Hello,

We fit out restaurants with ordering systems, floor guidance and serving machines. Our customers now ask for a robot in the shape of a waitress that brings dishes from the kitchen to the table. We would add it to our installations, 150 a year, and our own fitters would set it up and service it.

It must follow our magnetic floor tape, 30 mm wide and 1.2 mm thick, and read our 125 kHz floor tags. It carries two serving trays of 345 x 245 mm, 10 kg in all and shared evenly, at up to 0.8 m/s. Staff send it to a table, and the seated guest sends it home with one touch. Nothing should be served from higher than 1.2 m.

Please keep it under 1.75 m tall and 700 mm wide. It has to turn on the spot in a 1.2 m aisle. Two fitters lift it from the van, so we want 40 kg without dishes.

Floors are level, hard and mopped daily, in rooms of 10 to 35 °C. Doorways have strips up to 4 mm high, which we mark with a tag. With full trays it must stop within 0.5 m from full speed, and it must not tip forward when a guest presses on the front edge of the load with 80 N. It must halt for people in its way. We also need a latching stop button of the 22 mm type to IEC 60947-5-1.

A shift is eight hours, on 24 V, at 50 W on average. Our charger gives 29.4 V and 3 A through a three-pin GX16 plug. One fitter must be able to change the batteries and reach the main electronics on site.

We know your shop for sheet metal and formed plastics. You have no glass-fibre lay-up, and at 150 a year hardened steel moulds for large shells are out of the question.

Regards

## Design

**What decides the floor plan**

The aisle, the 10 kg held out in front and the hand on the front edge pull against each other. I count 45.5 kg for the robot: decks, brackets and mast 11, drives and castors 6, batteries 12, electrics 1, skirt and ring 6, torso 1.5, arms 2.5, head 1.5, rack 4. With full trays that is 545 N. I place the empty centre of mass 4 mm behind the axle. The load sits 328 mm ahead of it, so the loaded centre lies (10 x 328 - 45.5 x 4) / 55.5 = 56 mm ahead.

**Two trays, one above the other**

Each level is a 408 x 300 mm tray. Side by side they make 816 mm, over the 700 allowed. One behind the other, the far corner swings about 800 mm from the axle, far too much for the aisle. Stacked 198 mm apart, the front corner swings 512 mm, a circle of 1,024 mm. The upper rim is 1,092 mm high. The tray's flat floor of about 347 x 255 mm takes the serving tray.

**Drive wheels under the middle**

Two driven wheels, 390 mm apart, steer by their speed difference. Moved back to the rear castors, the axle would let the rack sweep 1.33 m, so it stays in the middle. Four castors stand round it, the front pair further from the axle because the load is in front. As they trail, they touch 185 mm ahead and 159 mm behind.

Six rigid wheels would hang the drive wheels in the air when the castors stand on a strip. So each gearmotor rides on a trailing arm with about 10 mm of travel each way. The spring (2.8 mm wire, 6 coils, 26 mm outside) has 8.36 N/mm and is pressed from 69 to 49 mm, giving 167 N. It acts at half the arm's length, and the drive adds 17 N of weight, so each tyre bears 167 / 2 + 17 = 101 N.

More spring would drive better but unload the rear castors. As it is, 545 x 0.129 - 202 x 0.185 = 33 N m keeps them down.

**Torque for the door strip**

At 150 rpm a 127 mm wheel runs 1.0 m/s. I allow 15 N of rolling drag, which is 0.5 N m a wheel against 1.5 rated. The strip is the hard case. The front castors carry 248 N together, and a 75 mm wheel needs half its load as pull to mount 4 mm: 125 N, or 140 N with drag.

The drivers normally limit each motor to 2.4 N m, which gives 76 N. At a tagged strip they allow 4.9 N m for two seconds: 2 x 4.9 / 0.0635 = 154 N. The trailing arms press the tyres down as they pull, so a grip of 0.48 is enough. At the top of its travel, with boosted pull, the gearhead's shaft carries about 190 N of its rated 250 N, so the wheel is keyed straight onto it. Sideways pushes come on top of that, and are to be tested.

**Batteries that also hold the rack up**

Two sealed 12 V, 22 Ah lead blocks store 528 Wh, and the shift takes 400. Lighter cells would help towards 40 kg, but the blocks stand 152 mm behind the axle as a counterweight. Each kilogram removed there costs 9.81 x 0.337 = 3.3 N m of the 33 that keep the rear castors down. I keep the lead and put the mass to the buyer.

**A steel figure inside the plastic one**

Painted shells should not carry food. A 30 x 30 x 2 mm mast stands on three decks joined by pillars and holds a shoulder bar. A 20 x 2 mm steel tube runs from the bar through each arm to a plate in the palm. Rack and load weigh 137 N, 332 mm ahead of the mast: 46 N m and 23 MPa in it.

The worst case for an arm is the 80 N hand on a front corner. With half the rack it puts 66 N m into the bend at one shoulder, which is 66,000 / 464 = 143 MPa in S235. Four rubber buffers between palms and rack steady the dishes.

The bottom deck is 4 mm steel, where its weight sits low. The middle and top decks are aluminium.

The dress of skirt and torso stands on the hem and slides in the neck. A 15 K rise lengthens it about 1 mm more than the frame, and the gap there is 2 mm.

**Shells for 150 a year**

Skirt, torso and head are closed, bulging shapes, so they are rotation-moulded in PVC, 3 mm thick. Base ring, service cover and arm halves draw off open tools and are thermoformed in ABS. That asks for draft and round edges. The arm seams are bonded over inner spines, filled and painted.

Small intricate pieces such as the bow tie and the switch well are printed in PA12. Both rack levels use the same drawn stainless tray with a curled rim, and two laser-cut, bent sides are welded between them. Decks are laser-cut flat, and the metal brackets are also bent.

**Finding the tape, and people**

The track board hangs ahead of the axle on aluminium, since steel would disturb the field. A printed shield keeps mop water off it. The tag reader hangs on plastic, clear of metal plates.

Four ultrasonic sensors look out from the skirt 535 mm above the floor. The drivers also report motor current, so the robot halts when it meets something.

The stop button opens two relays. The motors then brake into a 2.2 ohm resistor, with about 60 N at full speed. Programmed stops are ramped to 40 N, because with the load 70 mm forward the rear castors lift at about 64 N, and 15 N of drag come on top. From 0.8 m/s the full robot has 17.8 J, so it then runs on for 17.8 / 55 = 0.32 m. The stop button brakes harder, so it can lift them until the base is wider.

**Bought parts and cables**

Gearmotors, wheels, castors, batteries, sensors, touch screen, stop button, exit key and socket are bought. Motor and battery leads stay in the base, with slack at the swing arms. One loom climbs the mast to a small board behind the back panel, where head, key, screen and loudspeaker plug in. The stop button's own cable runs down beside it to the power board. The key's lead shows as a short loop under the left hand.

**Building and servicing it**

The bottom deck takes brackets, drives, castors and batteries, then the middle deck with its boards, then top deck and mast. The dress is lowered over the mast and screwed to the hem brackets. Arms, rack and head follow.

Six screws release the rear cover. Behind its 200 x 300 mm opening the batteries slide out, each with its own plug, and the power and main boards lie above them.

**Check against the brief**

- Two serving trays, 10 kg: met, as 345 x 245 mm fits the 347 x 255 mm floor, and the arm's 143 MPa and the mast's 23 MPa stay under the 235 MPa yield of S235.
- 0.8 m/s: met, 1.0 m/s at rated motor speed.
- Serving height, overall height, width: met, at 1,092, 1,560 and 600 mm. The wider skirt takes 680 of the 700 mm, so the bumper must stand out less than 10 mm a side.
- Turn in a 1.2 m aisle: met, 1,024 mm swept.
- 40 kg: missed, about 45.5 kg by the sum above. May the batteries be carried in apart, which leaves 45.5 - 12 = 33.5 kg to lift, plus what the changes below add?
- 4 mm strips: 140 N needed, 154 available for the front castors. The drive wheels then need about 109 N x 22 mm + 0.5 N m = 2.9 N m each to climb, or about 3.7 N m as the trailing arms press them down, so they need the boost too. To be tested, also for grip on a freshly mopped floor.
- Stop within 0.5 m: estimated at 0.4 m, to be tested.
- 80 N on the front edge: not surely met, as the thin margin rests on estimated masses and nominal springs, so to be tested. It takes (33 - 7) / 0.293 = 89 N to lift the rear castors even with the load 70 mm forward, but springs a tenth stronger leave only (33 - 7 - 16.7 x 0.185) / 0.293 = 78 N. The castors must move 40 mm outward under a skirt 680 mm wide, which gives (545 x 0.164 - 202 x 0.220 - 7) / 0.258 = 147 N but adds mass. The grip of the shoulder clamp under the 66 N m is to be tested.
- Halting for people: missed as it stands, and to be tested once complete. There is no bumper, and low things close to the skirt or things at tray height near the rack are not seen. Sensors for both zones, reaching beyond the stopping distance, and a bumper that opens the stop relays must be added; their fields have to be worked out. The model that follows has none of the changes I ask for here, and the sensing, the bumper, the wider base and the lower ring must be in it before release.
- Tape and tags: fitted, reading to be tested.
- Sending out and home: fitted, with a screen on the back and a touch key on the rack's left side, 1,050 mm up. Their working, and the reach from a seat, are to be tested.
- Stop button: a latching 22 mm type is fitted, but its conformity to IEC 60947-5-1 isn't shown, so the order must name the standard and the maker must certify it.
- Charger plug: met, with a three-pin GX16 socket rated 7 A for the charger's 3 A.
- Eight hours at 50 W: 76% of the stored energy, to be tested on aged batteries.
- 10 to 35 °C: to be tested; the sliding neck has room for the dress to grow. Mopping: to be tested.
- Service by one fitter: met for the batteries and the power and main boards, through the hatch. The two driver boards lie further in and are harder to reach. Changing one through the hatch must be tried before release, and if it fails they must move toward the opening.
- 150 a year: met, with no hardened moulds for the shells and no lay-up.

One open hazard and two trade-offs remain. A sideways push at the shoulder of about 40 N loaded, or 32 N empty, lifts two castors, and a harder one rocks the robot onto its base ring. The wider base helps, but the ring must also sit lower, just clear of the strips, and bear the robot's weight; the push that topples it has to be worked out. There is no holding brake, so it must not be parked on a ramp. As the floors are level, a warning beside the power switch will do. The forearms pass over the rear corners of the lower tray, so tall dishes belong in its middle.

design.py (build123d, millimetres) builds the pieces and their assembly, and ends with product, the parts list, where each made piece names the folder of its shop programs. Its other words: bodies: what moves as one, the first standing still; joins: how the copies of a body hold; joints: a tree, each at 0 in the pose drawn; stops: copies that meet at the end of a range; rolls: how it runs on the floor; springs: their two ends; cables: drawn only; order: each copy with the way it comes from, and how far; show: about six seconds of the product at work; along: threaded on before the wire is fixed; carries: the load of its use; yearly: how many are made in a year; spec: the ratings, loads, sizes and flows of such a product; drives: what moves each axis; tools: tool points with their payload. Part 1 of 3:

FILE: design.py
import math
from functools import cache

from build123d import *

# The robot faces -y; its left side is +x.

SHELL, PAINT_T = 3, 0.06
HEM_Z, BELLY_Z, BELLY_R, WAIST_Z = 58, 100, 300, 858
HEM_ARC, SHELL_EDGE = 70, 7
BELL_ARCS = [(500, 10), (4400, 7), (520, 20)]  # radius and turn of each arc, from the belly up
MOUTH_R, SCALLOP_R = 254, 52  # the mouth passes the decks, and its scallops the swinging castors
WAIST_HOLE, WAIST_BOLT_R = 112, 68
RING_R, RING_LOW, RING_WALL, RING_DRAFT, RING_EDGE = 289, 14, 3, 3, 6
SONAR_Z, SONAR_ANGLES, SONAR_HOLE, SONAR_CANT = 535, (-52.5, -17.5, 17.5, 52.5), 18.5, 15  # the cant takes out the skirt's lean, so that they look level
CLIP_Z, CLIP_ANGLES, CLIP_EYE = 500, (90, 140), 7  # the sonars' leads run round the inside to the hatch
HATCH_W, HATCH_H, HATCH_Z, HATCH_CORNER = 200, 300, 263, 12  # the batteries slide out over its sill, and the boards lie above them
COVER_WALL, COVER_LAP, COVER_GAP, COVER_PITCH = 2.5, 24, 1.1, 130  # three screws a side keep it down on its seal
RIVET_NUTS, RIVET_HEAD = {4: (6, 9, 13), 5: (7, 10, 14.5)}, 1  # hole, head and length by thread
HEM_NUT_L = 17  # it grips the base ring and the skirt together
VENT_ZS = (350, 365, 380)
SEAL_T, SEAL_W, GASKET_D = 1.5, 6, 160  # closed-cell foam round hatch and waist, squeezed to the height of the rivet nuts' heads
PORT_D, PORT_Z, PORT_ANGLE = 76, 180, 62  # to the right of the hatch
WELL_T, WELL_D, WELL_DEEP, WELL_DRAFT, WELL_LAP, WELL_RIM, WELL_GAP, WELL_KEY = 2, 64, 12, 15, 11, 3, 0.1, 8
ROCKER_AT, BREAKER_AT, SOCKET_AT = (-16, 11), (16, 11), (0, -14)  # on the well's floor

# Torso: height, half width, front, back, fullness and bust of each frame row
TORSO_LOW, NECK_LOW, NECK_R = WAIST_Z + 1, 1284, 41  # the neck's joint lies under the bow tie's band
TORSO_ROWS = [(TORSO_LOW, 72, 72, 72, 2, 0), (TORSO_LOW, 80, 80, 80, 2, 0), (TORSO_LOW, 89, 89, 89, 2, 0), (874, 89, 88, 88, 2, 0), (905, 90, 86, 85, 2, 0), (960, 108, 88, 86, 2.2, 0), (1020, 128, 95, 94, 2.5, 0),
              (1056, 138, 104, 98, 2.7, 16), (1092, 145, 114, 99, 2.7, 34), (1138, 154, 109, 99, 2.7, 29), (1185, 164, 88, 97, 2.7, 8), (1222, 172, 68, 84, 2.7, 0), (1241, 172, 57, 64, 2.6, 0), (1252, 112, 50, 57, 2.2, 0),
              (1262, 64, 42, 53, 2, 0), *[(z, NECK_R, NECK_R, NECK_R, 2, 0) for z in (1269, 1275, NECK_LOW)]]
WAIST_SPIGOT, NECK_SPIGOT, SPIGOT_EDGE = (110, 10, 100), (73, 18, 64), 6  # diameter, length and hole
BUST_X, BUST_SPREAD = 62, 48
ARMHOLE_X, ARMHOLE_Z, ARMHOLE_LEAN, ARMHOLE_GAP, ARMHOLE_D = 132.5, 1100, 10, 2.5, 44
BACK_Y, BLEND = 84, 3.5  # the flat that carries the back panel
PANEL_Z, PANEL_W, PANEL_H, PANEL_T, PANEL_BOLTS = 1122, 116, 196, 2, (96, 150)
SCREEN_Z, SCREEN_SIZE, SCREEN_BOLTS, SCREEN_PLUG_Z = 1160, (88, 62, 10), 56, 1146
STOP_AT, SPEAKER_AT, SPEAKER_BOLTS = (24, 1078), (-19, 1078), 32
BACK_HOLES = [(1175, 80), (1078, 90)]  # height and diameter

# Head and neck; EAR_Z and FACE_Z are from the head's centre
HEAD_Y, HEAD_Z, HEAD_R, HEAD_WALL = -15, 1446, 114, 3
BROW_R, BROW_AHEAD = 107, 25
EAR_X, EAR_Z, EAR_R, EAR_ROOT, EAR_BLEND, EAR_FILLET, EAR_EDGE, EAR_HOLE = 130, 10, 39.5, (92, 56), 50, 10, 4, 56  # the lens lies flush in the ear's rim
LENS_D, LENS_T, LENS_L, LENS_BORE, LENS_BOLT_R = 62, 2, 16, 38, 23.5
FACE_W, FACE_H, FACE_CORNER, FACE_Z, FACE_LAP, WINDOW_T, WINDOW_GAP = 146, 128, 34, -15, 6, 2, 0.2
NECK_BORE, NECK_SEAT, NECK_LIP, NECK_FLOOR, COLLAR_EDGE = 74, 1324, 7, 5, 6
NECK_HOLE, NECK_BOLTS, NECK_LEAD, POST_HOLE = 20, (30, 18), 1, 16
NECK_GAP = 2  # the torso's spigot slides in the neck: 15 K lengthen the dress by 1 against the frame
STAY_T, STAY_W, STAY_TIP_W, STAY_BOLTS, STAY_PLAY = 4, 42, 24, 20, 8  # its slot takes up the mouldings' scatter in height
BAND_Z, BAND_TILT, BAND_H, BAND_T = NECK_LOW + 1, 8, 14, 2
BOW_HALF, BOW_H, BOW_Y = 56, 48, -54
CLASP, CLASP_ANGLE = (8, 17, 4), 75
NAPE_Z, NAPE_ANGLES = 1292, (155, 205)
MASK_W, MASK_H, MASK_T, HALO_W = 130, 112, 2, 3  # the diffuser shows round the mask as a lit outline
EYE_AT, EYE_W, EYE_RISE, EYE_BAND, MOUTH_AT, MOUTH_W, MOUTH_H = (33, 17), 38, 20, 14, -27, 56, 24
FACE_BOLTS = [(s * x, z) for x, z in ((50, -7), (42, -37)) for s in (1, -1)]  # from the window's middle
FACE_POST_Y, FACE_POST_T, FACE_STANDOFFS = -22, 4, (50, 20)
MIC_Z, MIC_DIP = 1306, 35  # it leans down to the bow tie's knot

# Arms: a tube from the shoulder bar to the hand, inside two formed halves
ARM_X, SHOULDER_Y, SHOULDER_Z = 164, 4, 1175
UPPER_L, UPPER_LEAN, FORE_RISE, HAND_Z = 304, 20, 38, 1042
ARM_WALL, ARM_SEAM, ARM_DRAFT = 2.5, 0.16, 3.5  # the seam is backed by the spines, filled and painted over; each half would be widest ARM_DRAFT beyond it
ELBOW_R, ELBOW_AHEAD, CUFF_AHEAD, CUFF_EDGE = 38, 10, 46, 5
# Rows along the limb from the elbow: distance, offset of the middle, turn of the section, half depth, reach outward and inward, fullness
UPPER_ROWS = [(4, 0, 0, 26, 25, 25, 2), (40, 0, 0, 33, 31, 30, 2), (110, 4, 0, 38, 34, 32, 2), (170, 4, 0, 42, 37, 33, 2), (230, 4, 0, 45, 40, 34, 2), (290, -4, 0, 48, 42, 36, 2), (335, -14, 0, 48, 42, 40, 2), (366, -22, 0, 34, 30, 34, 2), (366, -22, 0, 4, 4, 4, 2)]
FORE_ROWS = [(24, 0, 0, 33, 33, 33, 2), (60, 0, 0, 35, 34, 34, 2), (105, 0, 0, 33, 31, 31, 2), (160, 0, 0, 27, 27, 27, 2), (210, 0, 0, 21, 24, 28, 2), (248, -1, -24, 17, 29, 43, 2.4), (288, -31, -38, 14.5, 31, 45, 2.5), (328, -62, -38, 13.5, 30, 44, 2.5), (353, -82, -38, 12, 26, 40, 2.4),
             (364, -90, -38, 8, 16, 28, 2.2), (364, -90, -38, 3, 4, 4, 2)]  # the hand lies under the tray
SPINE_T, SPINE_GAP, SPINE_END, HAND_SPINE_Y = 6, 0.15, 205, -358
TUBE_D, TUBE_WALL, TUBE_BEND, TUBE_START, TUBE_END_Y, TUBE_HOLE = 20, 2, 40, 1, -352, 6.5
PALM_T, PALM_X, PALM_Y = 4, (-31, 16), (-418, -300)
HEEL_R, HEEL_ROOT, HEEL_SLOT = 12, -290, 8  # the palm plate's heel runs back through a slot in the wrist
BUFFER_D, BUFFER_H, BUFFER_INS, BUFFER_SPAN, BUFFER_THREAD = 15, 15, (22, 36), 160, 5  # the rear one lies inside the forearm's line, for the driver
STUD_L, STUD_FLANGE = 5, (10, 1)
PALM_HOLE, PALM_HOLE_AT, PALM_HOLE_LEAN = 10, (13, -376, -12.6), 9  # it passes the small plug of the key's lead
KEY_LEAD_D, KEY_LEAD_AT, KEY_LOOP_X = 2.5, (17, 6), 145  # beside the arm tube, and in a loop under the palm

# Rack
RACK_Y, RACK_GAP, RACK_W = -328, 198, 400
TRAY_W, TRAY_D, TRAY_H, TRAY_T, TRAY_CORNER, TRAY_WELL = 408, 300, 30, 1, 25, (368, 276)
TRAY_SLOPE, TRAY_FLOOR_R, TRAY_RIM_R, TRAY_WELL_R = 10, 6, 4, 24
BEAD_R, BEAD_TURN = 2, 240  # the rim is rolled under
RAIL_T, RAIL_L, RAIL_X, RAIL_WAIST, RAIL_CORNER = 2, 250, (114, 172), (142, 90), 14  # spot-welded every 30 under the upper tray, whose floor has no holes
SIDE_T, SIDE_L, SIDE_WAIST, SIDE_FLANGE, SIDE_FOOT, SIDE_SHOULDER = 1.5, 248, 226, 12, 8, 20
ARCH_W, ARCH_LOW, ARCH_TOP = 182, 26, 95  # heights from the side's foot
MOONS = [(77, 104, 19), (82, 172, 12)]  # distance from the middle, height of the flat edge, radius
STAR_AT, STAR_R = (78, 138), 15
WAVE_AT, WAVE_L, WAVE_W, WAVE_SWAY = (45, 106), 72, 6, 1.5
KEY_W, KEY_H, KEY_D, KEY_Z = 50, 75, 28, 156
KEY_BOLTS, KEY_DROP = 32, 32  # its screws and socket lie below the hand
KEY_SOCKET, KEY_PLUG = (8, 10), (10, 30, 6.5)  # diameter, length and the plug's thread; M8 x 1, three poles, IEC 61076-2-104

# Chassis: all of it lies under the skirt and torso
DECK_Z, DECK_T, DECK_R = 106, 4, 250
MID_Z, MID_T, MID_SIZE, SHELF_W, SHELF_Y = 300, 4, (320, 250), 184, 234  # the shelf carries the boards up to the hatch
TOP_Z, TOP_T, TOP_SIZE = 424, 6, (320, 210)
PILLAR_D, PILLAR_THREAD, LOW_PILLARS, HIGH_PILLARS = 16, 16, (250, 220), (280, 170)
MAST_W, MAST_WALL, FOOT_W, FOOT_T, FOOT_BOLTS = 30, 2, 110, 6, 84
BAR_L, BAR_W, BAR_BORE, BAR_SLIT, DOWEL = 80, 35, 20.1, 3, (6, 20)
CROSS_BOLT, PINCH_BOLT = (18, 0), (30, 14)  # one screw passes through each arm tube, and one over it draws the slit shut
# Twin wheels swivel on a short trail, so that the castors stand as far out as the base ring allows.
# With full trays the rear ones stay down as it brakes: the main board ramps its stops, no harder than the stop button's
CASTOR_R, CASTOR_ANGLES, CASTOR_SPACER = 228, (40, 140, 240, 300), 44
CASTOR_D, CASTOR_W, CASTOR_GAP, CASTOR_H, CASTOR_TRAIL, CASTOR_HEAD, CASTOR_STEM = 75, 18, 8, 100, 12, 44, (12, 30)
CASTOR_CROWN = 20  # hard, crowned treads swivel lightly, so that it turns on the spot with full trays
HEM_T, HEM_W, HEM_ANGLES, HEM_DECK_BOLTS, SKIRT_BOLT_R = 4, 36, (0, 90, 180, 270), (20, 234), 270
BATTERY, BATTERY_FRONT, BATTERY_PLAY, TERMINAL_AT = (181, 77, 167), 75, 2, (79, 26)  # the play each side takes any maker's block
BOOT_D, BOOT_H, FUSE_SIZE, FUSE_X = 16, 9, (36, 16, 12), 25
PAN_T, PAN_H, PAD_T, PAN_BOLTS = 1.5, 26, 3, (160, 110)
BACKSTOP_T, BACKSTOP_W, BACKSTOP_H, BACKSTOP_FOOT, BACKSTOP_BOLTS, STRAP_W, STRAP_T = 2, 200, 112, 24, 140, 25, 1.2
RESISTOR, RESISTOR_AT, RESISTOR_BOLTS, RESISTOR_FOOT = (16, 49, 15), (-110, 20), (21.4, 39.7), 2.5
HANGER_T, HANGER_W, HANGER_LOW, HANGER_FLANGES, HANGER_BOLTS = 4, 80, 38, (26, 40), 60
TRACK_Y, TAG_Y, HANGER_REACH, HANGER_BOLT_BACK = -110, 80, 26, 15
READER, READER_EAR, READER_RIB = (48, 80, 12), 3, 3  # at 0.8 m/s a tag lies under its coil for three frames
SHIELD_WALL, SHIELD_PLAY, SHIELD_ROOM = 1.5, 1.5, 3
CABLE_HOLE, DRIVE_HOLE_AT, SENSOR_HOLE_AT = 20, (85, -45), (62, 34)
LOOM_T, TIE_ZS = 6, (680, 950)

# Drive: places along the axle count from the robot's middle
WHEEL_D, WHEEL_W, WHEEL_X, HUB_L = 127, 30, 195, 24
GEAR_D, MOTOR_D, MOTOR_X, MOTOR_GEAR, MOTOR_CAN, MOTOR_ENCODER, MOTOR_BOSS, MOTOR_PCD = 56, 42, 172, 50, 67, 14, 32, 44
SHAFT_D, SHAFT_L, SHAFT_COLLAR, SHAFT_THREAD = 12, 34, 16, 12  # the wheel sits on the gearhead's shaft, which is rated for 250 N across
KEYWAY_L, KEYWAY_W, KEYWAY_DEEP = 16, 4, 2.5  # DIN 6885
SWING_T, SWING_HUB_R, PIVOT_Y, PIVOT_BOSS_R, PIVOT_PIN = 4, 30, -100, 15, (8, 50)
SLEEVE_D, SLEEVE_L, BUSH_D, CLEVIS_T, CLEVIS_GAP, CLEVIS_L, CLEVIS_BOLTS = 16, 40.8, 10, 3, 43.6, 40, (24, 24)  # the end play takes up the bent bracket's scatter
SPRING_AT, SEAT_Z, SEAT_W, SEAT_TENON, SEAT_HOLE, SEAT_TRAVEL = (152, -50), 52, 36, 16, 12, 6
SPRING_D, SPRING_WIRE, SPRING_COILS, SPRING_FREE = 26, 2.8, 6, 69  # enough preload for the tyres to pass the drives' boosted pull; more would unload the rear castors
GUIDE_D, GUIDE_COLLAR, GUIDE_THREAD, ROD_L, STOP_PAD = 18, (28, 5), 18, 90, (20, 3)

# Boards: size, place, and their plugs
BOARD_T, BOARD_LIFT, BOARD_EDGE = 1.6, 10, 5
POWER_SIZE, POWER_AT = (130, 84), (-45, 164)
POWER_PLUGS = {"front battery": (56, -13), "rear battery": (56, 13), "charger": (46, 34), "switch": (14, 34), "resistor": (-12, 34), "stop": (-44, 35),
               "left": (-57, -13), "right": (-57, 13), "logic": (26, -35)}
MAIN_SIZE, MAIN_AT = (130, 84), (45, 164)
MAIN_PLUGS = {"power": (0, 35), "left": (-36, 35), "right": (36, 35), "track": (42, 20), "tag": (52, 4), "body": (-48, 4),
              **{f"sonar {k + 1}": (x, -35) for k, x in enumerate((-42, -14, 14, 42))}}
DRIVER_SIZE, DRIVER_AT = (64, 50), (38, 50)
DRIVER_PLUGS = {"motor": (3, 17), "power": (-12, -16), "signal": (10, -18)}
LOOM_SIZE, LOOM_AT = (44, 72), (-6, 1078)  # on the mast, behind the lower back opening
LOOM_PLUGS = {name: (6, 9 * k - 22) for k, name in enumerate(("body", "speaker", "screen", "key", "mic", "face"))}
TRACK_SIZE, TRACK_PITCH, TRACK_PLUG = (150, 30), 18, (55, 9)
FACE_BOARD_SIZE, FACE_PLUGS = (120, 100), {"loom": (30, 6), "left": (45, 12), "right": (-45, 12)}
EAR_BOARD_D = 55
FACE_BOARD_CORNER = 30

RACK_Z = HAND_Z + PALM_T / 2 + BUFFER_H + STUD_FLANGE[1] + RAIL_T + TRAY_H  # top of the upper tray's rim
BUFFER_ATS = [(-inward, RACK_Y + s * BUFFER_SPAN / 2) for inward, s in zip(BUFFER_INS, (-1, 1))]  # front and rear, from the left arm's seam
SIDE_H = RACK_GAP - TRAY_T
ELBOW = Vector(ARM_X, SHOULDER_Y - UPPER_L * math.sin(math.radians(UPPER_LEAN)), SHOULDER_Z - UPPER_L * math.cos(math.radians(UPPER_LEAN)))
UPPER_PLANE = Plane(ELBOW, (1, 0, 0), Vector(0, 0, 1).rotate(Axis.X, -UPPER_LEAN))
FORE_PLANE = Plane(ELBOW, (1, 0, 0), Vector(0, -1, 0).rotate(Axis.X, -FORE_RISE))
WRIST = ELBOW + FORE_PLANE.z_dir * ((HAND_Z - ELBOW.Z) / math.sin(math.radians(FORE_RISE)))
TUBE_PATH = [Vector(TUBE_START, SHOULDER_Y, SHOULDER_Z), Vector(ARM_X, SHOULDER_Y, SHOULDER_Z), ELBOW, WRIST, Vector(ARM_X, TUBE_END_Y, HAND_Z)]
ARMHOLE = Plane((ARMHOLE_X + ARMHOLE_GAP, 0, ARMHOLE_Z), (0, 1, 0), Vector(1, 0, 0).rotate(Axis.Y, ARMHOLE_LEAN))
ON_BASE, HANGING = (Align.CENTER, Align.CENTER, Align.MIN), (Align.CENTER, Align.CENTER, Align.MAX)
DECK_TOP, MID_TOP, TOP_TOP = DECK_Z + DECK_T, MID_Z + MID_T, TOP_Z + TOP_T
MAST_L = SHOULDER_Z - MAST_W / 2 - TOP_TOP - FOOT_T
AXLE_Z, SWING_X, SWING_OUT = WHEEL_D / 2, MOTOR_X + SWING_T / 2, MOTOR_X + SWING_T
GUIDE_Z, STOP_Z = DECK_Z - GUIDE_COLLAR[1], SEAT_Z - SWING_T - SEAT_TRAVEL
SPRING_L, GUIDE_L = GUIDE_Z - SEAT_Z, GUIDE_Z - SEAT_Z - SEAT_TRAVEL
HEM_LOW = HEM_Z - RING_WALL - RIVET_HEAD - HEM_T
CASTOR_SPOTS = [tuple(Vector(CASTOR_R, 0).rotate(Axis.Z, a))[:2] for a in CASTOR_ANGLES]
BATTERY_Z, BATTERY_Y, BATTERY_YS = DECK_TOP + PAN_T + PAD_T, BATTERY_FRONT + BATTERY[1], [BATTERY_FRONT + k * BATTERY[1] for k in (0.5, 1.5)]
STRAP_Z, POST_Z = BATTERY_Z + BATTERY[2] / 2, BATTERY[2] - 7
STAY_Y, STAY_DROP = SHOULDER_Y + MAST_W / 2, NECK_SEAT - NECK_FLOOR - SHOULDER_Z
FACE_BOARD_Y = FACE_POST_Y - FACE_STANDOFFS[0]
DIFFUSER_Y = FACE_BOARD_Y - BOARD_T - FACE_STANDOFFS[1]
FACE_POST_H = HEAD_Z + FACE_Z - NECK_SEAT - HEAD_WALL


def grid(dx, dy, x=0, y=0):
    return [(x + sx * dx / 2, y + sy * dy / 2) for sx in (1, -1) for sy in (1, -1)]


def polar(r, angle):
    return r * math.cos(math.radians(angle)), r * math.sin(math.radians(angle))


def blend(rows, t):
    """The row at t, from 0 to len(rows) - 1, on the cubic B-spline that has the rows as its frame."""
    k = min(max(int(t), 0), len(rows) - 2)
    f = t - k
    frame = [[2 * a - b for a, b in zip(rows[0], rows[1])], *rows, [2 * a - b for a, b in zip(rows[-1], rows[-2])]][k:k + 4]
    weights = ((1 - f) ** 3, 3 * f ** 3 - 6 * f * f + 4, -3 * f ** 3 + 3 * f * f + 3 * f + 1, f ** 3)
    return [sum(w * v for w, v in zip(weights, column)) / 6 for column in zip(*frame)]


def oval(fullness, angle):
    c, s = math.cos(angle), math.sin(angle)
    r = (abs(c) ** fullness + abs(s) ** fullness) ** (-1 / fullness)
    return r * c, r * s


def eased(value, limit):
    """The lesser of the two, with a round blend where they meet."""
    return -BLEND * math.log(math.exp(-value / BLEND) + math.exp(-limit / BLEND))


def skin(spot, rows, inset, around, seam, steps):
    """A loft through closed sections of the surface spot(t, angle), moved in by inset."""
    wires, step = [], 1e-3
    for t in (k / steps for k in range(steps * (len(rows) - 1) + 1)):
        points = []
        for a in (math.radians(seam + 360 * k / around) for k in range(around)):
            normal = (spot(t, a + step) - spot(t, a - step)).cross(spot(t + step, a) - spot(t - step, a)).normalized()
            points.append(spot(t, a) - normal * inset)
        if t in (0, len(rows) - 1):  # the end faces are flat
            end = Plane(sum(points, Vector()) / around, z_dir=(spot(t, 2) - spot(t, 0)).cross(spot(t, 4) - spot(t, 0)))
            points = [p.project_to_plane(end) for p in points]
        wires.append(Wire([Edge.make_spline(points, periodic=True, parameters=list(range(around + 1)))]))
    return Solid.make_loft(wires)


# Skirt, base ring and service cover

def bell_at(z):
    """The skirt's radius and its lean at a height above the belly."""
    r, low, lean = BELLY_R, BELLY_Z, 0
    for radius, turn in BELL_ARCS:
        end = min(lean + math.radians(turn), math.asin(min(math.sin(lean) + (z - low) / radius, 1)))
        r, low, lean = r - radius * (math.cos(lean) - math.cos(end)), low + radius * (math.sin(end) - math.sin(lean)), end
    return r, lean


def on_skirt(angle, z, out=0):
    """A place on the skirt with its z pointing out; the angle counts from the front toward the left."""
    r, lean = bell_at(z)
    return Rot(0, 0, angle) * Plane((0, -r, z), (1, 0, 0), (0, -math.cos(lean), math.sin(lean))).offset(out).location


@cache
def skirt_body(inset=0):
    with BuildPart() as body:
        with BuildSketch(Plane.XZ) as section:
            with BuildLine():
                belly = (BELLY_R - inset, BELLY_Z)
                hem = JernArc(belly, (0, -1), HEM_ARC - inset, -60)
                arc = Edge.make_line((belly[0], 0), belly)
                for radius, turn in BELL_ARCS:
                    arc = JernArc(arc @ 1, arc % 1, radius - inset, turn)
                Polyline(arc @ 1, (0, (arc @ 1).Y), (0, (hem @ 1).Y), hem @ 1)
            make_face()
            with Locations((0, HEM_Z + inset)):
                Rectangle(2 * BELLY_R, WAIST_Z - HEM_Z - 2 * inset, align=Align.MIN, mode=Mode.INTERSECT)
            fillet([v for v in section.vertices() if v.X > 1 and not HEM_Z + SHELL + 1 < v.Y < WAIST_Z - SHELL - 1], SHELL_EDGE - inset)
        revolve(axis=Axis.Z)
    return body.part


def mouth():
    with BuildSketch(Plane.XY.offset(HEM_Z)) as outline:
        Circle(MOUTH_R)
        with Locations(*CASTOR_SPOTS):
            Circle(SCALLOP_R)
    return outline.sketch


def make_skirt():
    with BuildPart() as skirt:
        add(skirt_body())
        add(skirt_body(SHELL), mode=Mode.SUBTRACT)
        extrude(mouth(), 2 * SHELL, both=True, mode=Mode.SUBTRACT)
        with BuildSketch(Plane.XZ):
            with Locations((0, HATCH_Z)):
                RectangleRounded(HATCH_W, HATCH_H, HATCH_CORNER)
        extrude(amount=-2 * BELLY_R, mode=Mode.SUBTRACT)
        pierce([(Pos(0, 0, WAIST_Z), WAIST_HOLE, 6), *skirt_holes()])
    return skirt.part


def pierce(holes):
    """Drills each (place, diameter, depth) down its place's z, through a wall that may be curved."""
    for place, d, depth in holes:
        with Locations(place):
            Cylinder(d / 2, 2 * depth, mode=Mode.SUBTRACT)


def cover_bolts(out=0):
    spots = [(s * (HATCH_W + COVER_LAP) / 2, HATCH_Z + k * COVER_PITCH) for s in (1, -1) for k in (1, 0, -1)]
    return [on_skirt(180 + math.degrees(math.asin(x / bell_at(z)[0])), z, out) for x, z in spots]


def on_port(x=0, y=0, out=0):
    return on_skirt(180 + PORT_ANGLE, PORT_Z, out) * Pos(x, y)


def skirt_holes():
    return [*[(Pos(*polar(WAIST_BOLT_R, a), WAIST_Z), 5.5, 6) for a in range(45, 360, 90)],
            *[(Pos(*polar(SKIRT_BOLT_R, a), HEM_Z) * Rot(180, 0, 0), RIVET_NUTS[5][0], 5) for a in HEM_ANGLES],
            (on_port(0, -PORT_D / 2), WELL_KEY + 1, 6), (on_port(), PORT_D, 9),
            *[(on_skirt(a, SONAR_Z), SONAR_HOLE, 7) for a in SONAR_ANGLES],
            *[(place, RIVET_NUTS[4][0], 6) for place in cover_bolts()]]


@cache
def ring_body(inset=0, low=RING_LOW):
    slope = math.tan(math.radians(RING_DRAFT))
    with BuildPart() as body:
        with BuildSketch(Plane.XZ) as section:
            Polygon((0, low), (RING_R - inset - (low - RING_LOW) * slope, low), (RING_R - inset - (HEM_Z - inset - RING_LOW) * slope, HEM_Z - inset), (0, HEM_Z - inset), align=None)
            fillet(section.vertices().group_by(Axis.Y)[-1].sort_by(Axis.X)[-1], RING_EDGE - inset)
        revolve(axis=Axis.Z)
    return body.part


def ring_holes():
    return [(Pos(*polar(SKIRT_BOLT_R, a), HEM_Z), RIVET_NUTS[5][0], 5) for a in HEM_ANGLES]


def make_base_ring():
    with BuildPart() as ring:
        add(ring_body())
        add(ring_body(RING_WALL), mode=Mode.SUBTRACT)
        extrude(mouth(), 2 * RING_WALL, both=True, mode=Mode.SUBTRACT)
        pierce(ring_holes())
    return ring.part


def cover_holes():
    top = COVER_GAP + COVER_WALL
    vents = [(on_skirt(180 + 3 * k, z, top), 6, 5) for k in range(-4, 5) for z in VENT_ZS]
    return [*[(place, 4.5, 5) for place in cover_bolts(top)], *vents]


def make_service_cover():
    with BuildPart() as cover:
        add(skirt_body(-COVER_GAP - COVER_WALL))
        with Locations((0, BELLY_R, HATCH_Z)):
            Box(HATCH_W + 2 * COVER_LAP, BELLY_R, HATCH_H + COVER_LAP, mode=Mode.INTERSECT)
        add(skirt_body(-COVER_GAP), mode=Mode.SUBTRACT)
        pierce(cover_holes())
    return cover.part


def make_hatch_seal():
    with BuildPart() as seal:
        with BuildSketch(Plane.XZ):
            with Locations((0, HATCH_Z)):
                for grow, mode in ((1 + SEAL_W, Mode.ADD), (1, Mode.SUBTRACT)):
                    RectangleRounded(HATCH_W + 2 * grow, HATCH_H + 2 * grow, HATCH_CORNER + grow, mode=mode)
        extrude(amount=-2 * BELLY_R)
        add(skirt_body(-SEAL_T), mode=Mode.INTERSECT)
        add(skirt_body(), mode=Mode.SUBTRACT)
    return seal.part


def make_waist_gasket():
    with BuildPart() as gasket:
        add(ring(GASKET_D, WAIST_HOLE, SEAL_T))
        with Locations(*bolt_circle(2 * WAIST_BOLT_R)):
            Hole(RIVET_NUTS[5][1] / 2 + 0.25)
    return gasket.part


def make_switch_well():  # it shuts the port, and its lowest side drains outward; z points out from the skirt's face
    skirt = lambda out: on_port().inverse() * skirt_body(-out)
    with BuildPart() as well:
        Cylinder(PORT_D / 2 + WELL_LAP, 2 * WELL_DEEP)  # flange
        add(skirt(WELL_GAP), mode=Mode.SUBTRACT)
        with Locations((0, 0, -WELL_DEEP - WELL_T)):
            Cylinder(PORT_D / 2 - 0.3, 2 * WELL_DEEP, align=ON_BASE)  # pilot
            with Locations((0, -PORT_D / 2)):
                Cylinder(WELL_KEY / 2, 2 * WELL_DEEP, align=ON_BASE)  # the key clocks it
        chamfer(well.edges().group_by(Axis.Z)[0], 1)
        add(skirt(WELL_GAP + WELL_RIM), mode=Mode.INTERSECT)
        with BuildSketch(Plane.XY.offset(-WELL_DEEP)):
            Circle(WELL_D / 2)
        extrude(amount=2 * WELL_DEEP, taper=-WELL_DRAFT, mode=Mode.SUBTRACT)
        for spot, d in ((ROCKER_AT, 20.2), (BREAKER_AT, 11.2), (SOCKET_AT, 16.2)):  # round rocker, breaker bush, GX16 socket
            with Locations(spot):
                Hole(d / 2)
    return well.part


# Torso, neck and bow tie

def torso_spot(t, angle):
    z, half, front, back, fullness, bust = blend(TORSO_ROWS, t)
    u, v = oval(fullness, angle)
    swell = bust * min(v, 0) ** 2 * sum(math.exp(-((half * u - s * BUST_X) / BUST_SPREAD) ** 2) for s in (1, -1))
    x, y = half * u, v * (back + front) / 2 + v * v * (back - front) / 2 - swell
    side = max(ARMHOLE_X + (z - ARMHOLE_Z) * math.tan(math.radians(ARMHOLE_LEAN)), ARMHOLE_X - 15)
    return Vector(math.copysign(eased(abs(x), side), x), eased(y, BACK_Y + max(960 - z, 0) / 2), z)


@cache
def torso_body(inset=0):
    """The figure, with a spigot into the skirt and one into the neck."""
    with BuildPart() as body:
        add(skin(torso_spot, TORSO_ROWS, inset, 40, 90, 3))
        if inset:
            split(bisect_by=Plane.XY.offset(NECK_LOW - inset), keep=Keep.BOTTOM)
        for (d, length, _), z, way in ((WAIST_SPIGOT, TORSO_LOW, -1), (NECK_SPIGOT, NECK_LOW, 1)):
            with BuildSketch(Plane((0, 0, z), (1, 0, 0), (0, -way, 0))) as section:
                Polygon((0, -2 * SHELL), (d / 2 + 0.5, -2 * SHELL), (d / 2 + 0.5, -inset), (d / 2 - inset, -inset), (d / 2 - inset, length - inset), (0, length - inset), align=None)
                fillet(section.vertices().group_by(Axis.Y)[-1].sort_by(Axis.X)[-1], SPIGOT_EDGE - inset)
                if inset:
                    fillet(section.vertices().group_by(Axis.Y)[1].sort_by(Axis.X)[0], inset)
            revolve(section.sketch, Axis.Z)
    return body.part


def on_back(x, z, out=0):
    """A place on the back panel's inner face, which bears on the heads of its rivet nuts."""
    return Plane((x, BACK_Y + RIVET_HEAD + out, z), (-1, 0, 0), (0, 1, 0)).location


def on_neck(angle, z, r):
    return Rot(0, 0, angle) * Plane((0, -r, z), (1, 0, 0), (0, -1, 0)).location


def microphone_place():
    return on_neck(0, MIC_Z, NECK_R) * Rot(MIC_DIP, 0, 0)


def torso_holes():
    shoulder = ARMHOLE_X + (SHOULDER_Z - ARMHOLE_Z) * math.tan(math.radians(ARMHOLE_LEAN))
    return [(Pos(0, 0, NECK_LOW + NECK_SPIGOT[1]), NECK_SPIGOT[2], 7),
            *[(Pos(*polar(WAIST_BOLT_R, a), TORSO_LOW) * Rot(180, 0, 0), RIVET_NUTS[5][0], 6) for a in range(45, 360, 90)],
            *[(Plane((s * shoulder, SHOULDER_Y, SHOULDER_Z), z_dir=(s, 0, 0)).location, ARMHOLE_D, 14) for s in (1, -1)],
            *[(on_back(0, z), d, 14) for z, d in BACK_HOLES],
            *[(on_back(x, z), RIVET_NUTS[4][0], 9) for x, z in grid(*PANEL_BOLTS, 0, PANEL_Z)]]


def make_torso():
    with BuildPart() as torso:
        add(torso_body())
        add(torso_body(SHELL), mode=Mode.SUBTRACT)
        pierce([(Pos(0, 0, TORSO_LOW - WAIST_SPIGOT[1]), WAIST_SPIGOT[2], 7), *torso_holes()])
    return torso.part


def neck_holes():
    return [*[(Pos(x, y, NECK_SEAT), 4.5, NECK_FLOOR + 2) for x, y in grid(*NECK_BOLTS)],
            *[(on_neck(a, NAPE_Z, NECK_R), 4, 7) for a in NAPE_ANGLES], (microphone_place(), 6, 10)]


def make_neck():
    with BuildPart() as neck:
        low = NECK_LOW + NECK_GAP
        with Locations((0, 0, low)):
            Cylinder(NECK_R, NECK_SEAT + NECK_LIP - low, align=ON_BASE)
            Cylinder(NECK_BORE / 2, NECK_SEAT - NECK_FLOOR - low, align=ON_BASE, mode=Mode.SUBTRACT)
        with Locations((0, 0, NECK_SEAT)):
            Cylinder(NECK_BORE / 2, NECK_LIP, align=ON_BASE, mode=Mode.SUBTRACT)
            Cylinder(NECK_HOLE / 2, 4 * NECK_FLOOR, mode=Mode.SUBTRACT)
        ends = neck.edges().group_by(Axis.Z)
        chamfer(ends[-1], 0.5)
        chamfer(neck.edges().group_by(Axis.Z)[0].sort_by(SortBy.RADIUS)[0], NECK_LEAD)
        pierce(neck_holes())
    return neck.part


def neck_stay_line():
    leg = STAY_Y + STAY_T / 2
    return [(-17, -STAY_T / 2), (leg, -STAY_T / 2), (leg, -STAY_DROP - STAY_BOLTS - STAY_PLAY)]


def make_neck_stay():  # carries neck and head on the shoulder bar, and so centres the torso between the arms; x points to the back
    with BuildPart() as stay:
        add(bent(neck_stay_line(), STAY_T, STAY_W))
        with BuildSketch(Plane.YZ) as outline:
            flank = [(STAY_W / 2, 0), (STAY_W / 2, -50), (STAY_TIP_W / 2, STAY_BOLTS - STAY_DROP), (STAY_TIP_W / 2, neck_stay_line()[-1][1])]
            Polygon(*flank[::-1], *[(-y, z) for y, z in flank], align=None)
            fillet(outline.vertices().group_by(Axis.Y)[0], 8)
            with Locations((0, -STAY_DROP)):
                SlotCenterToCenter(STAY_BOLTS + 2 * STAY_PLAY, 5.5, rotation=90, mode=Mode.SUBTRACT)
        extrude(amount=30, both=True, mode=Mode.INTERSECT)
        Cylinder(POST_HOLE / 2, 10, mode=Mode.SUBTRACT)
        with Locations(*grid(*NECK_BOLTS[::-1])):
            Cylinder(2.25, 10, mode=Mode.SUBTRACT)
    return stay.part


def make_bow_tie():
    tilted = Location((0, 0, BAND_Z), (BAND_TILT, 0, 0))
    with BuildPart() as tie:
        with Locations(tilted):
            Cylinder(NECK_R + 2 * BAND_T, BAND_H)
        with Locations((0, 0, BAND_Z)):
            Cylinder(NECK_R + 0.3 + BAND_T, 4 * BAND_H, mode=Mode.INTERSECT)
        knot = tilted * Pos(0, BOW_Y, 0)
        with Locations(knot * Pos(0, 2, 0)):
            Box(16, 22, 21)
        fillet([e for e in tie.edges() if e.center().Y < BOW_Y and e.geom_type == GeomType.LINE], 4)
        for s in (1, -1):
            for x, high, thick, fold in ((4, 15, 9, 2), (24, 32, 13, 5), (44, 45, 11, 3), (BOW_HALF, BOW_H, 5, 0.5)):
                with BuildSketch(Plane(knot * Pos(s * x, 0, 0) * Plane.YZ.location)):
                    with BuildLine():
                        Spline((thick / 2, 0), (thick / 3, 0.4 * high), (0, high / 2), (-thick / 2, high / 4), (fold - thick / 2, 0), (-thick / 2, -high / 4), (0, -high / 2), (thick / 3, -0.4 * high), periodic=True)
                    make_face()
            loft()
        with BuildSketch(Plane(tilted * on_neck(CLASP_ANGLE, 0, NECK_R))):
            RectangleRounded(*CLASP[:2], 1.5)
            Rectangle(CLASP[0] / 4, BAND_H - BAND_T, mode=Mode.SUBTRACT)
        extrude(amount=CLASP[2])
        with Locations((0, 0, BAND_Z)):
            Cylinder(NECK_R + 0.3, 8 * BAND_H, mode=Mode.SUBTRACT)
        with Locations((0, 0, BAND_Z - 0.75 * BAND_H)):
            Cone(NECK_R + BAND_T, NECK_R + 0.3, 0.75 * BAND_H, align=HANGING, mode=Mode.SUBTRACT)  # the torso slides behind the knot
        pierce([(on_neck(a, NAPE_Z, NECK_R), 3.4, 7) for a in NAPE_ANGLES])
    return tie.part


# Head

@cache
def skull(inset=0):
    """A ball behind the ears, drawn out toward the face by a blending arc."""
    cheek = (BROW_AHEAD ** 2 / (HEAD_R - BROW_R) + HEAD_R + BROW_R) / 2
    turn = math.degrees(math.asin(BROW_AHEAD / (cheek - BROW_R)))
    with BuildPart() as body:
        with BuildSketch():
            with BuildLine():
                back = CenterArc((0, 0), HEAD_R - inset, 0, 90)
                CenterArc((HEAD_R - cheek, 0), cheek - inset, 0, -turn)
                brow = CenterArc((0, -BROW_AHEAD), BROW_R - inset, -turn, turn - 90)
                Line(back @ 1, brow @ 1)
            make_face()
        revolve(axis=Axis.Y)
    return body.part.rotate(Axis.Y, -90)


@cache
def head_body(inset=0):
    with BuildPart() as ear:
        with BuildSketch() as section:
            with BuildLine():
                rim, seat = (EAR_X + LENS_T, EAR_R), LENS_D / 2 + 0.3
                RadiusArc(EAR_ROOT, rim, -EAR_BLEND)
                Polyline(rim, (rim[0], seat), (EAR_X, seat), (EAR_X, -20), (60, -20), (60, EAR_ROOT[1]), EAR_ROOT)
            make_face()
            fillet(section.vertices().group_by(Axis.X)[-1].sort_by(Axis.Y)[-1], EAR_EDGE)
            if inset:
                offset(amount=-inset)
            split(bisect_by=Plane.ZX)
        revolve(axis=Axis.X)
    with BuildPart() as collar:  # a spigot into the neck, and above it a length that is flush with the neck
        with BuildSketch(Plane.XZ) as section:
            spigot, shoulder = NECK_BORE / 2 - 0.3 - inset, NECK_LIP + 0.5 + inset
            Polygon((0, inset), (spigot, inset), (spigot, shoulder), (NECK_R - inset, shoulder), (NECK_R - inset, 50), (0, 50), align=None)
            fillet(section.vertices().sort_by_distance((spigot, inset))[0], COLLAR_EDGE - inset)
            if inset:
                fillet(section.vertices().sort_by_distance((spigot, shoulder))[0], inset)
        revolve(axis=Axis.Z)
    with BuildPart() as body:
        add(skull(inset))
        add(collar.part.moved(Pos(0, -HEAD_Y, NECK_SEAT - HEAD_Z)))
        with Locations(Pos(0, 0, EAR_Z) * Rot(90, 0, 0), Pos(0, 0, EAR_Z) * Rot(90, 0, 180)):
            add(ear.part)
        fillet([e for e in body.edges() if e.geom_type == GeomType.BSPLINE and abs(e.center().X) > EAR_X / 2], EAR_FILLET + inset)
    return body.part


def face_outline(inset=0):
    with BuildSketch(Plane.XZ) as outline:
        with Locations((0, FACE_Z)):
            RectangleRounded(FACE_W - 2 * inset, FACE_H - 2 * inset, FACE_CORNER - inset)
    return outline.sketch


def head_holes():
    under = Pos(0, -HEAD_Y, NECK_SEAT - HEAD_Z) * Rot(180, 0, 0)
    return [*[(Plane((s * EAR_X, 0, EAR_Z), z_dir=(s, 0, 0)).location, EAR_HOLE, 6) for s in (1, -1)],
            (under, NECK_HOLE, 5), *[(under * Pos(x, y), 4.5, 5) for x, y in grid(*NECK_BOLTS)]]


def make_head():
    with BuildPart() as head:
        add(head_body())
        add(head_body(HEAD_WALL), mode=Mode.SUBTRACT)
        extrude(face_outline(FACE_LAP), 2 * HEAD_R, dir=(0, -1, 0), mode=Mode.SUBTRACT)
        pierce(head_holes())
    return head.part


def make_face_window():
    with BuildPart() as window:
        with Locations((0, -BROW_AHEAD, 0)):
            Sphere(BROW_R + WINDOW_GAP + WINDOW_T, rotation=(0, 0, 90))
            Sphere(BROW_R + WINDOW_GAP, rotation=(0, 0, 90), mode=Mode.SUBTRACT)
        extrude(face_outline().moved(Pos(0, -BROW_AHEAD, 0)), 2 * HEAD_R, dir=(0, -1, 0), mode=Mode.INTERSECT)
    return window.part


def make_ear_lens():
    with BuildPart() as lens:
        Cylinder(LENS_D / 2, LENS_T, align=ON_BASE)
        Cylinder(EAR_HOLE / 2 - 0.2, LENS_L - LENS_T, align=HANGING)
        ends = lens.edges().group_by(Axis.Z)
        chamfer(ends[0] + ends[-1], 0.5)
        with Locations((0, 0, -1)):
            Cylinder(LENS_BORE / 2, LENS_L, align=HANGING, mode=Mode.SUBTRACT)
        with Locations(*[(s * LENS_BOLT_R, 0, LENS_T - LENS_L) for s in (1, -1)]):
            Cylinder(1.5, 8, align=ON_BASE, mode=Mode.SUBTRACT)  # M3
            Cylinder(1.25, 10, align=ON_BASE, mode=Mode.SUBTRACT)
    return lens.part


# Arms

def limb_body(plane, rows, half, inset):
    """One limb as the tool of its outer (half = 1) or inner (half = -1) shell sees it."""
    def spot(t, angle):
        along, shift, turn, depth, outward, inward, fullness = blend(rows, t)
        u, v = oval(fullness, angle)
        across, rise = polar(depth * v, -turn)
        return plane.from_local_coords((((outward if half > 0 else inward) + ARM_DRAFT) * u - half * ARM_DRAFT, shift + across, along + rise))
    return skin(spot, rows, inset, 20, 90 + 90 * half, 6)


@cache
def arm_body(half, inset=0):
    with BuildPart() as elbow:
        with BuildSketch(Plane.XZ) as section:
            with BuildLine():
                r = ELBOW_R - inset
                ball = CenterArc((0, ELBOW_AHEAD), r, -90, 90)
                Polyline(ball @ 1, (r, CUFF_AHEAD - inset), (0, CUFF_AHEAD - inset), ball @ 0)
            make_face()
            fillet(section.vertices().group_by(Axis.Y)[-1].sort_by(Axis.X)[-1], CUFF_EDGE - inset)
        revolve(axis=Axis.Z)
    with BuildPart() as body:
        add(limb_body(FORE_PLANE, FORE_ROWS, half, inset))
        add(elbow.part.moved(FORE_PLANE.location * Pos(-half * ARM_DRAFT, 0, 0) * Rot(0, 0, 90 + 70 * half)))
        add(limb_body(UPPER_PLANE, UPPER_ROWS, half, inset))
    return body.part


def hand_holes():
    """Above for the front buffer; below for its screw, and to drain the hand."""
    return [(Pos(ARM_X, 0, HAND_Z) * Pos(BUFFER_ATS[0]) * Rot(turn, 0, 0) * Pos(0, 0, 13), d, 11) for turn, d in ((0, BUFFER_D + 3), (180, 10))]


def under_palm():
    """Where the key's lead leaves the left hand."""
    return Pos(ARM_X, 0, HAND_Z) * Pos(PALM_HOLE_AT) * Rot(0, 180 - PALM_HOLE_LEAN, 0)


def palm_holes():
    return [(under_palm(), PALM_HOLE, 7)]


@cache
def arm_shell(half):
    with BuildPart() as shell:
        add(arm_body(half))
        add(arm_body(half, ARM_WALL), mode=Mode.SUBTRACT)
        split(bisect_by=Plane.YZ.offset(ARM_X + half * ARM_SEAM / 2), keep=Keep.TOP if half > 0 else Keep.BOTTOM)
        if half < 0:
            with Locations(ARMHOLE):
                Box(250, 400, 40, align=HANGING, mode=Mode.SUBTRACT)
            with BuildSketch(Plane.YZ.offset(ARM_X)):
                SlotCenterPoint((BUFFER_ATS[1][1], HAND_Z), (HEEL_ROOT, HAND_Z), HEEL_SLOT)
            extrude(amount=-ARM_X / 2, mode=Mode.SUBTRACT)
            pierce(hand_holes())
    return shell.part


def make_left_arm_outer():
    with BuildPart() as shell:
        add(arm_shell(1))
        pierce(palm_holes())
    return shell.part


def make_left_arm_inner():
    return arm_shell(-1)


def make_right_arm_outer():
    return mirror(arm_shell(1), Plane.YZ)


def make_right_arm_inner():
    return mirror(arm_shell(-1), Plane.YZ)


# Rack

@cache
def tray_die(under):
    """All that lies below the tray's top face (under = 0) or below its underside (under = TRAY_T)."""
    grow = under * math.tan(math.radians(45 - TRAY_SLOPE / 2))
    with BuildPart() as die:
        with Locations((0, 0, -under)):
            Box(TRAY_W + 80, TRAY_D + 80, TRAY_H + 20, align=HANGING)
        with BuildSketch(Plane.XY.offset(-under)):
            RectangleRounded(TRAY_WELL[0] + 2 * grow, TRAY_WELL[1] + 2 * grow, TRAY_WELL_R + grow)
        extrude(amount=TRAY_T - TRAY_H, taper=TRAY_SLOPE, mode=Mode.SUBTRACT)
        levels = die.faces().filter_by(Plane.XY).sort_by(Axis.Z)
        fillet(levels[1].edges(), TRAY_FLOOR_R + under)
        fillet(die.faces().sort_by(Axis.Z)[-1].inner_wires()[0].edges(), TRAY_RIM_R - under)
    return die.part


def drawn_tray(flange=0):
    """The tray as it is drawn and trimmed, this much wider than where its bead begins."""
    grow = flange - BEAD_R
    with BuildPart() as tray:
        with BuildSketch():
            RectangleRounded(TRAY_W + 2 * grow, TRAY_D + 2 * grow, TRAY_CORNER + grow)
        extrude(amount=-TRAY_H)
        add(tray_die(0), mode=Mode.INTERSECT)
        add(tray_die(TRAY_T), mode=Mode.SUBTRACT)
    return tray.part


@cache
def make_tray():
    with BuildPart() as tray:
        add(drawn_tray())
        rim = tray.faces().sort_by(Axis.Z)[-1].outer_wire()
        with BuildSketch(Plane.XZ):
            with BuildLine():
                CenterArc((TRAY_W / 2 - BEAD_R, -BEAD_R), BEAD_R - TRAY_T / 2, 90, -BEAD_TURN)
            trace(line_width=TRAY_T)
        sweep(path=rim)
    return tray.part


def make_lower_tray():
    return make_tray()


def make_upper_tray():
    return make_tray()


def make_tray_rail():
    with BuildPart() as rail:
        with BuildSketch() as outline:
            for x, length, mode in ((RAIL_X[0], RAIL_L, Mode.ADD), (*RAIL_WAIST, Mode.SUBTRACT)):
                with Locations((x, 0)):
                    Rectangle(RAIL_X[1] - x, length, align=(Align.MIN, Align.CENTER), mode=mode)
            fillet(outline.vertices(), RAIL_CORNER)
        extrude(amount=RAIL_T)
    return rail.part


def side_pattern():
    """The upright face of a rack side, from the middle of its foot."""
    with BuildSketch() as face:
        with BuildLine():
            shoulder = SIDE_H - SIDE_SHOULDER
            for s in (1, -1):
                Line((s * SIDE_L / 2, 0), (s * SIDE_L / 2, SIDE_FOOT))
                ThreePointArc((s * SIDE_L / 2, SIDE_FOOT), (s * SIDE_WAIST / 2, (SIDE_FOOT + shoulder) / 2), (s * SIDE_L / 2, shoulder))
                Line((s * SIDE_L / 2, shoulder), (s * SIDE_L / 2, SIDE_H))
            for z in (0, SIDE_H):
                Line((-SIDE_L / 2, z), (SIDE_L / 2, z))
        make_face()
        with BuildLine():
            arch = ThreePointArc((-ARCH_W / 2, ARCH_LOW), (0, ARCH_TOP), (ARCH_W / 2, ARCH_LOW))
            Line(arch @ 1, arch @ 0)
        make_face(mode=Mode.SUBTRACT)
        for s in (1, -1):
            for x, z, r in MOONS:
                with BuildLine():
                    moon = CenterArc((s * x, z), r, 180, 180)
                    Line(moon @ 1, moon @ 0)
                make_face(mode=Mode.SUBTRACT)
            with Locations((s * STAR_AT[0], STAR_AT[1])):
                Polygon(*[polar(STAR_R * (0.42 if k % 2 else 1), 90 + 36 * k) for k in range(10)], align=None, mode=Mode.SUBTRACT)
            with BuildLine(mode=Mode.PRIVATE) as wave:
                for k in range(3):
                    x, z = s * WAVE_AT[0], WAVE_AT[1] + k * WAVE_L / 3
                    SagittaArc((x, z), (x, z + WAVE_L / 3), s * WAVE_SWAY * (-1) ** k)
            SlotArc(wave.wire(), WAVE_W, mode=Mode.SUBTRACT)
    return face.sketch


def bent(points, t, width):
    """A strip of sheet along y, bent at an inner radius of t; points are its middle line in x and z."""
    with BuildPart(mode=Mode.PRIVATE) as strip:
        with BuildSketch(Plane.XZ):
            with BuildLine():
                FilletPolyline(*points, radius=1.5 * t)
            trace(line_width=t)
        extrude(amount=width / 2, both=True)
    return strip.part

def rack_side_line():
    return [(-SIDE_FLANGE, SIDE_T / 2), (-SIDE_T / 2, SIDE_T / 2), (-SIDE_T / 2, SIDE_H - SIDE_T / 2), (-SIDE_FLANGE, SIDE_H - SIDE_T / 2)]


def make_rack_side():
    with BuildPart() as side:
        add(bent(rack_side_line(), SIDE_T, SIDE_L))
        extrude(Plane.YZ * side_pattern(), 2 * SIDE_FLANGE, both=True, mode=Mode.INTERSECT)
    return side.part


def make_key_side():
    with BuildPart() as side:
        add(make_rack_side())
        with BuildSketch(Plane.YZ):
            with Locations((0, KEY_Z - KEY_DROP)):
                Circle(KEY_SOCKET[0] / 2 + 0.5)
                with GridLocations(KEY_BOLTS, 0, 2, 1):
                    Circle(1.7)
        extrude(amount=SIDE_T, both=True, mode=Mode.SUBTRACT)
    return side.part


def make_face_mask():
    with BuildPart() as mask:
        add(make_face_diffuser())
        with BuildSketch():
            RectangleRounded(MASK_W - 2 * HALO_W, MASK_H - 2 * HALO_W, FACE_CORNER - HALO_W)
        extrude(amount=MASK_T, mode=Mode.INTERSECT)
        with BuildSketch():
            for s in (1, -1):
                with BuildLine(mode=Mode.PRIVATE) as eye:
                    x, z = s * EYE_AT[0], EYE_AT[1]
                    FilletPolyline((x - EYE_W / 2, z), (x, z + EYE_RISE), (x + EYE_W / 2, z), radius=0.6 * EYE_BAND)
                SlotArc(eye.wire(), EYE_BAND)
            with BuildLine():
                left, right = (-MOUTH_W / 2, MOUTH_AT), (MOUTH_W / 2, MOUTH_AT)
                ThreePointArc(left, (0, MOUTH_AT - 0.8 * MOUTH_H), right)
                for corner in (left, right):
                    ThreePointArc(corner, (corner[0] / 2, MOUTH_AT + 0.2 * MOUTH_H), (0, MOUTH_AT))
            make_face()
        extrude(amount=MASK_T, dir=(0, 0, 1), mode=Mode.SUBTRACT)
    return mask.part


def make_face_diffuser():
    with BuildPart() as diffuser:
        with BuildSketch():
            RectangleRounded(MASK_W, MASK_H, FACE_CORNER)
            with Locations(*FACE_BOLTS):
                Circle(1.7, mode=Mode.SUBTRACT)
        extrude(amount=MASK_T)
    return diffuser.part


def face_post_line():
    return [(19, FACE_POST_T / 2), (FACE_POST_Y + FACE_POST_T / 2, FACE_POST_T / 2), (FACE_POST_Y + FACE_POST_T / 2, FACE_POST_H)]


def face_post_outline():
    with BuildSketch() as outline:
        Polygon((-21, 0), (21, 0), (21, 35), (57, FACE_POST_H - 50), (57, FACE_POST_H), (-57, FACE_POST_H), (-57, FACE_POST_H - 50), (-21, 35), align=None)
        fillet([v for v in outline.vertices() if v.Y > 1], 8)
    return outline.sketch


def make_face_post():  # its foot is the nut plate of the neck; x points to the back
    with BuildPart() as post:
        add(bent(face_post_line(), FACE_POST_T, MASK_W))
        extrude(Plane.YZ * face_post_outline(), 30, both=True, mode=Mode.INTERSECT)
        Cylinder(POST_HOLE / 2, 10, mode=Mode.SUBTRACT)
        with Locations(*grid(*NECK_BOLTS[::-1])):
            Cylinder(2, 10, mode=Mode.SUBTRACT)  # M4
        with Locations(*[Location((FACE_POST_Y, x, FACE_POST_H + z), (0, 90, 0)) for x, z in FACE_BOLTS]):
            Cylinder(1.5, 10, mode=Mode.SUBTRACT)  # M3
    return post.part


def make_back_panel():
    at = lambda x, z: (-x, z - PANEL_Z)
    with BuildPart() as panel:
        with BuildSketch():
            RectangleRounded(PANEL_W, PANEL_H, 14)
            with Locations(*grid(*PANEL_BOLTS)):
                Circle(2.25, mode=Mode.SUBTRACT)
            with Locations(at(*STOP_AT)):
                Circle(22.3 / 2, mode=Mode.SUBTRACT)  # IEC 60947-5-1 button
            with Locations(at(0, SCREEN_PLUG_Z)):
                Circle(7, mode=Mode.SUBTRACT)
            with Locations(*grid(SPEAKER_BOLTS, SPEAKER_BOLTS, *at(*SPEAKER_AT)), at(SCREEN_BOLTS / 2, SCREEN_Z), at(-SCREEN_BOLTS / 2, SCREEN_Z)):
                Circle(1.7, mode=Mode.SUBTRACT)
            with Locations(at(*SPEAKER_AT)):
                for r, count in ((0, 1), (7, 6), (14, 12)):
                    with PolarLocations(r, count):
                        Circle(2, mode=Mode.SUBTRACT)
        extrude(amount=PANEL_T)
    return panel.part


# Arm skeleton

def make_left_arm_tube():
    with BuildPart() as tube:
        with BuildLine() as path:
            FilletPolyline(*TUBE_PATH, radius=TUBE_BEND)
        with BuildSketch(Plane(TUBE_PATH[0], z_dir=(1, 0, 0))):
            Circle(TUBE_D / 2)
            Circle(TUBE_D / 2 - TUBE_WALL, mode=Mode.SUBTRACT)
        sweep(path=path.line)
        with Locations(Location((CROSS_BOLT[0], SHOULDER_Y, SHOULDER_Z), (90, 0, 0))):
            Cylinder(TUBE_HOLE / 2, 2 * TUBE_D, mode=Mode.SUBTRACT)
        with Locations((0, SHOULDER_Y, SHOULDER_Z)):
            Cylinder(DOWEL[0] / 2 + 0.05, TUBE_D, align=HANGING, mode=Mode.SUBTRACT)  # the notch stops and clocks it on the bar's dowel
    return tube.part


def make_right_arm_tube():
    return mirror(make_left_arm_tube(), Plane.YZ)


def make_palm_plate():
    slot, (heel_x, heel_y) = TUBE_D + 0.2, BUFFER_ATS[1]
    with BuildPart() as plate:
        with BuildSketch() as outline:
            Polygon((PALM_X[0], PALM_Y[0]), (PALM_X[1], PALM_Y[0]), (PALM_X[1], PALM_Y[1]), (0, PALM_Y[1]), (0, HEEL_ROOT), (heel_x + HEEL_R, heel_y + HEEL_R),
                    (heel_x - HEEL_R, heel_y + HEEL_R), (heel_x - HEEL_R, heel_y - HEEL_R), (PALM_X[0], HEEL_ROOT + HEEL_SLOT / 2), align=None)
            fillet([v for v in outline.vertices() if abs(v.X) > 1 and abs(v.Y - PALM_Y[1]) > 1], 8)
            fillet(outline.vertices().sort_by_distance((PALM_X[1], PALM_Y[1]))[0], 4)
            with Locations((0, TUBE_END_Y)):
                Rectangle(slot, 100, align=(Align.CENTER, Align.MIN), mode=Mode.SUBTRACT)
            with Locations(PALM_HOLE_AT[:2]):
                Circle(PALM_HOLE / 2 + 2, mode=Mode.SUBTRACT)  # the key's lead passes here
        extrude(amount=PALM_T / 2, both=True)
        with Locations(*BUFFER_ATS):
            Hole(2.5)
    return plate.part


def spine(region):
    """A plate in the plane of the seam that fills the arm round its tube; both halves slip over its edge and are bonded to it. x points to the back and y up."""
    seam = Plane.YZ.offset(ARM_X - SPINE_T / 2)
    room = seam.to_local_coords(section(arm_body(-1, ARM_WALL + SPINE_GAP), seam))
    with BuildPart() as part:
        with BuildSketch():
            add(room)
            with BuildLine():
                FilletPolyline(*[(p.Y, p.Z) for p in TUBE_PATH[1:]], radius=TUBE_BEND)
            trace(line_width=TUBE_D + 2 * SPINE_GAP, mode=Mode.SUBTRACT)
            with Locations((SHOULDER_Y, SHOULDER_Z)):
                Circle(TUBE_D / 2 + 2, mode=Mode.SUBTRACT)  # the key's lead crosses here
            with Locations((PALM_Y[0] - SPINE_GAP, HAND_Z)):
                Rectangle(TUBE_END_Y - PALM_Y[0], PALM_T + 2 * SPINE_GAP, align=(Align.MIN, Align.CENTER), mode=Mode.SUBTRACT)
            with Locations(region):
                Rectangle(800, 800, align=(Align.MIN, Align.CENTER), mode=Mode.INTERSECT)
        extrude(amount=SPINE_T / 2, both=True)
    return part.part


def make_arm_spine():
    wrist = FORE_PLANE.offset(SPINE_END).origin
    return spine(Location((wrist.Y, wrist.Z), -FORE_RISE / 2))


def make_hand_spine():
    return spine(Location((HAND_SPINE_Y, HAND_Z), 180))


# Decks and mast

def board_bolts(size):
    """The corners, and the middle of a long board."""
    return grid(size[0] - 2 * BOARD_EDGE, size[1] - 2 * BOARD_EDGE) + [(0, 0)] * (size[0] > 100)


def board_places():
    """Size and place of the power, the main and the two driver boards."""
    z = MID_TOP + BOARD_LIFT
    return [(POWER_SIZE, Location((*POWER_AT, z), 90)), (MAIN_SIZE, Location((*MAIN_AT, z), 90)), *[(DRIVER_SIZE, Location((s * DRIVER_AT[0], DRIVER_AT[1], z), 180)) for s in (1, -1)]]


def placed(place, spots):
    return [tuple((place * Pos(spot)).position)[:2] for spot in spots]


def board_spots():
    return [spot for size, place in board_places() for spot in placed(place, board_bolts(size))]


def loom_bolts():
    return [(LOOM_AT[0], s * (LOOM_SIZE[1] / 2 - BOARD_EDGE)) for s in (1, -1)]


def resistor_bolts(x=0, y=0):
    return grid(*RESISTOR_BOLTS, x, y)[::3]


def hem_bolts(angles=HEM_ANGLES):
    return [spot for a in angles for spot in placed(Rot(0, 0, a), [(HEM_DECK_BOLTS[1], s * HEM_DECK_BOLTS[0] / 2) for s in (1, -1)])]


def hanger_places():
    return [Pos(0, TRACK_Y + HANGER_REACH, 0) * Rot(0, 0, -90), Pos(0, TAG_Y - HANGER_REACH, 0) * Rot(0, 0, 90)]


def hanger_bolts():
    return [tuple((place * Pos(-HANGER_BOLT_BACK, s * HANGER_BOLTS / 2)).position)[:2] for place in hanger_places() for s in (1, -1)]


def clevis_bolts():
    return [spot for s in (1, -1) for spot in grid(*CLEVIS_BOLTS, s * SWING_X, PIVOT_Y)]


def backstop_bolts():
    return [(s * BACKSTOP_BOLTS / 2, BATTERY_FRONT - BACKSTOP_FOOT + 9) for s in (1, -1)]


def deck_taps():
    """Thread size and places of the bottom deck's tapped holes; none is larger than the deck is thick."""
    return {4: hanger_bolts() + hem_bolts() + clevis_bolts() + backstop_bolts() + grid(*PAN_BOLTS, 0, BATTERY_Y)}


def drive_holes():
    return [(s * DRIVE_HOLE_AT[0], DRIVE_HOLE_AT[1]) for s in (1, -1)]


def spring_spots():
    return [(s * SPRING_AT[0], SPRING_AT[1]) for s in (1, -1)]


def tap(taps):
    for size, spots in taps.items():
        with Locations(*spots):
            Hole(size / 2)
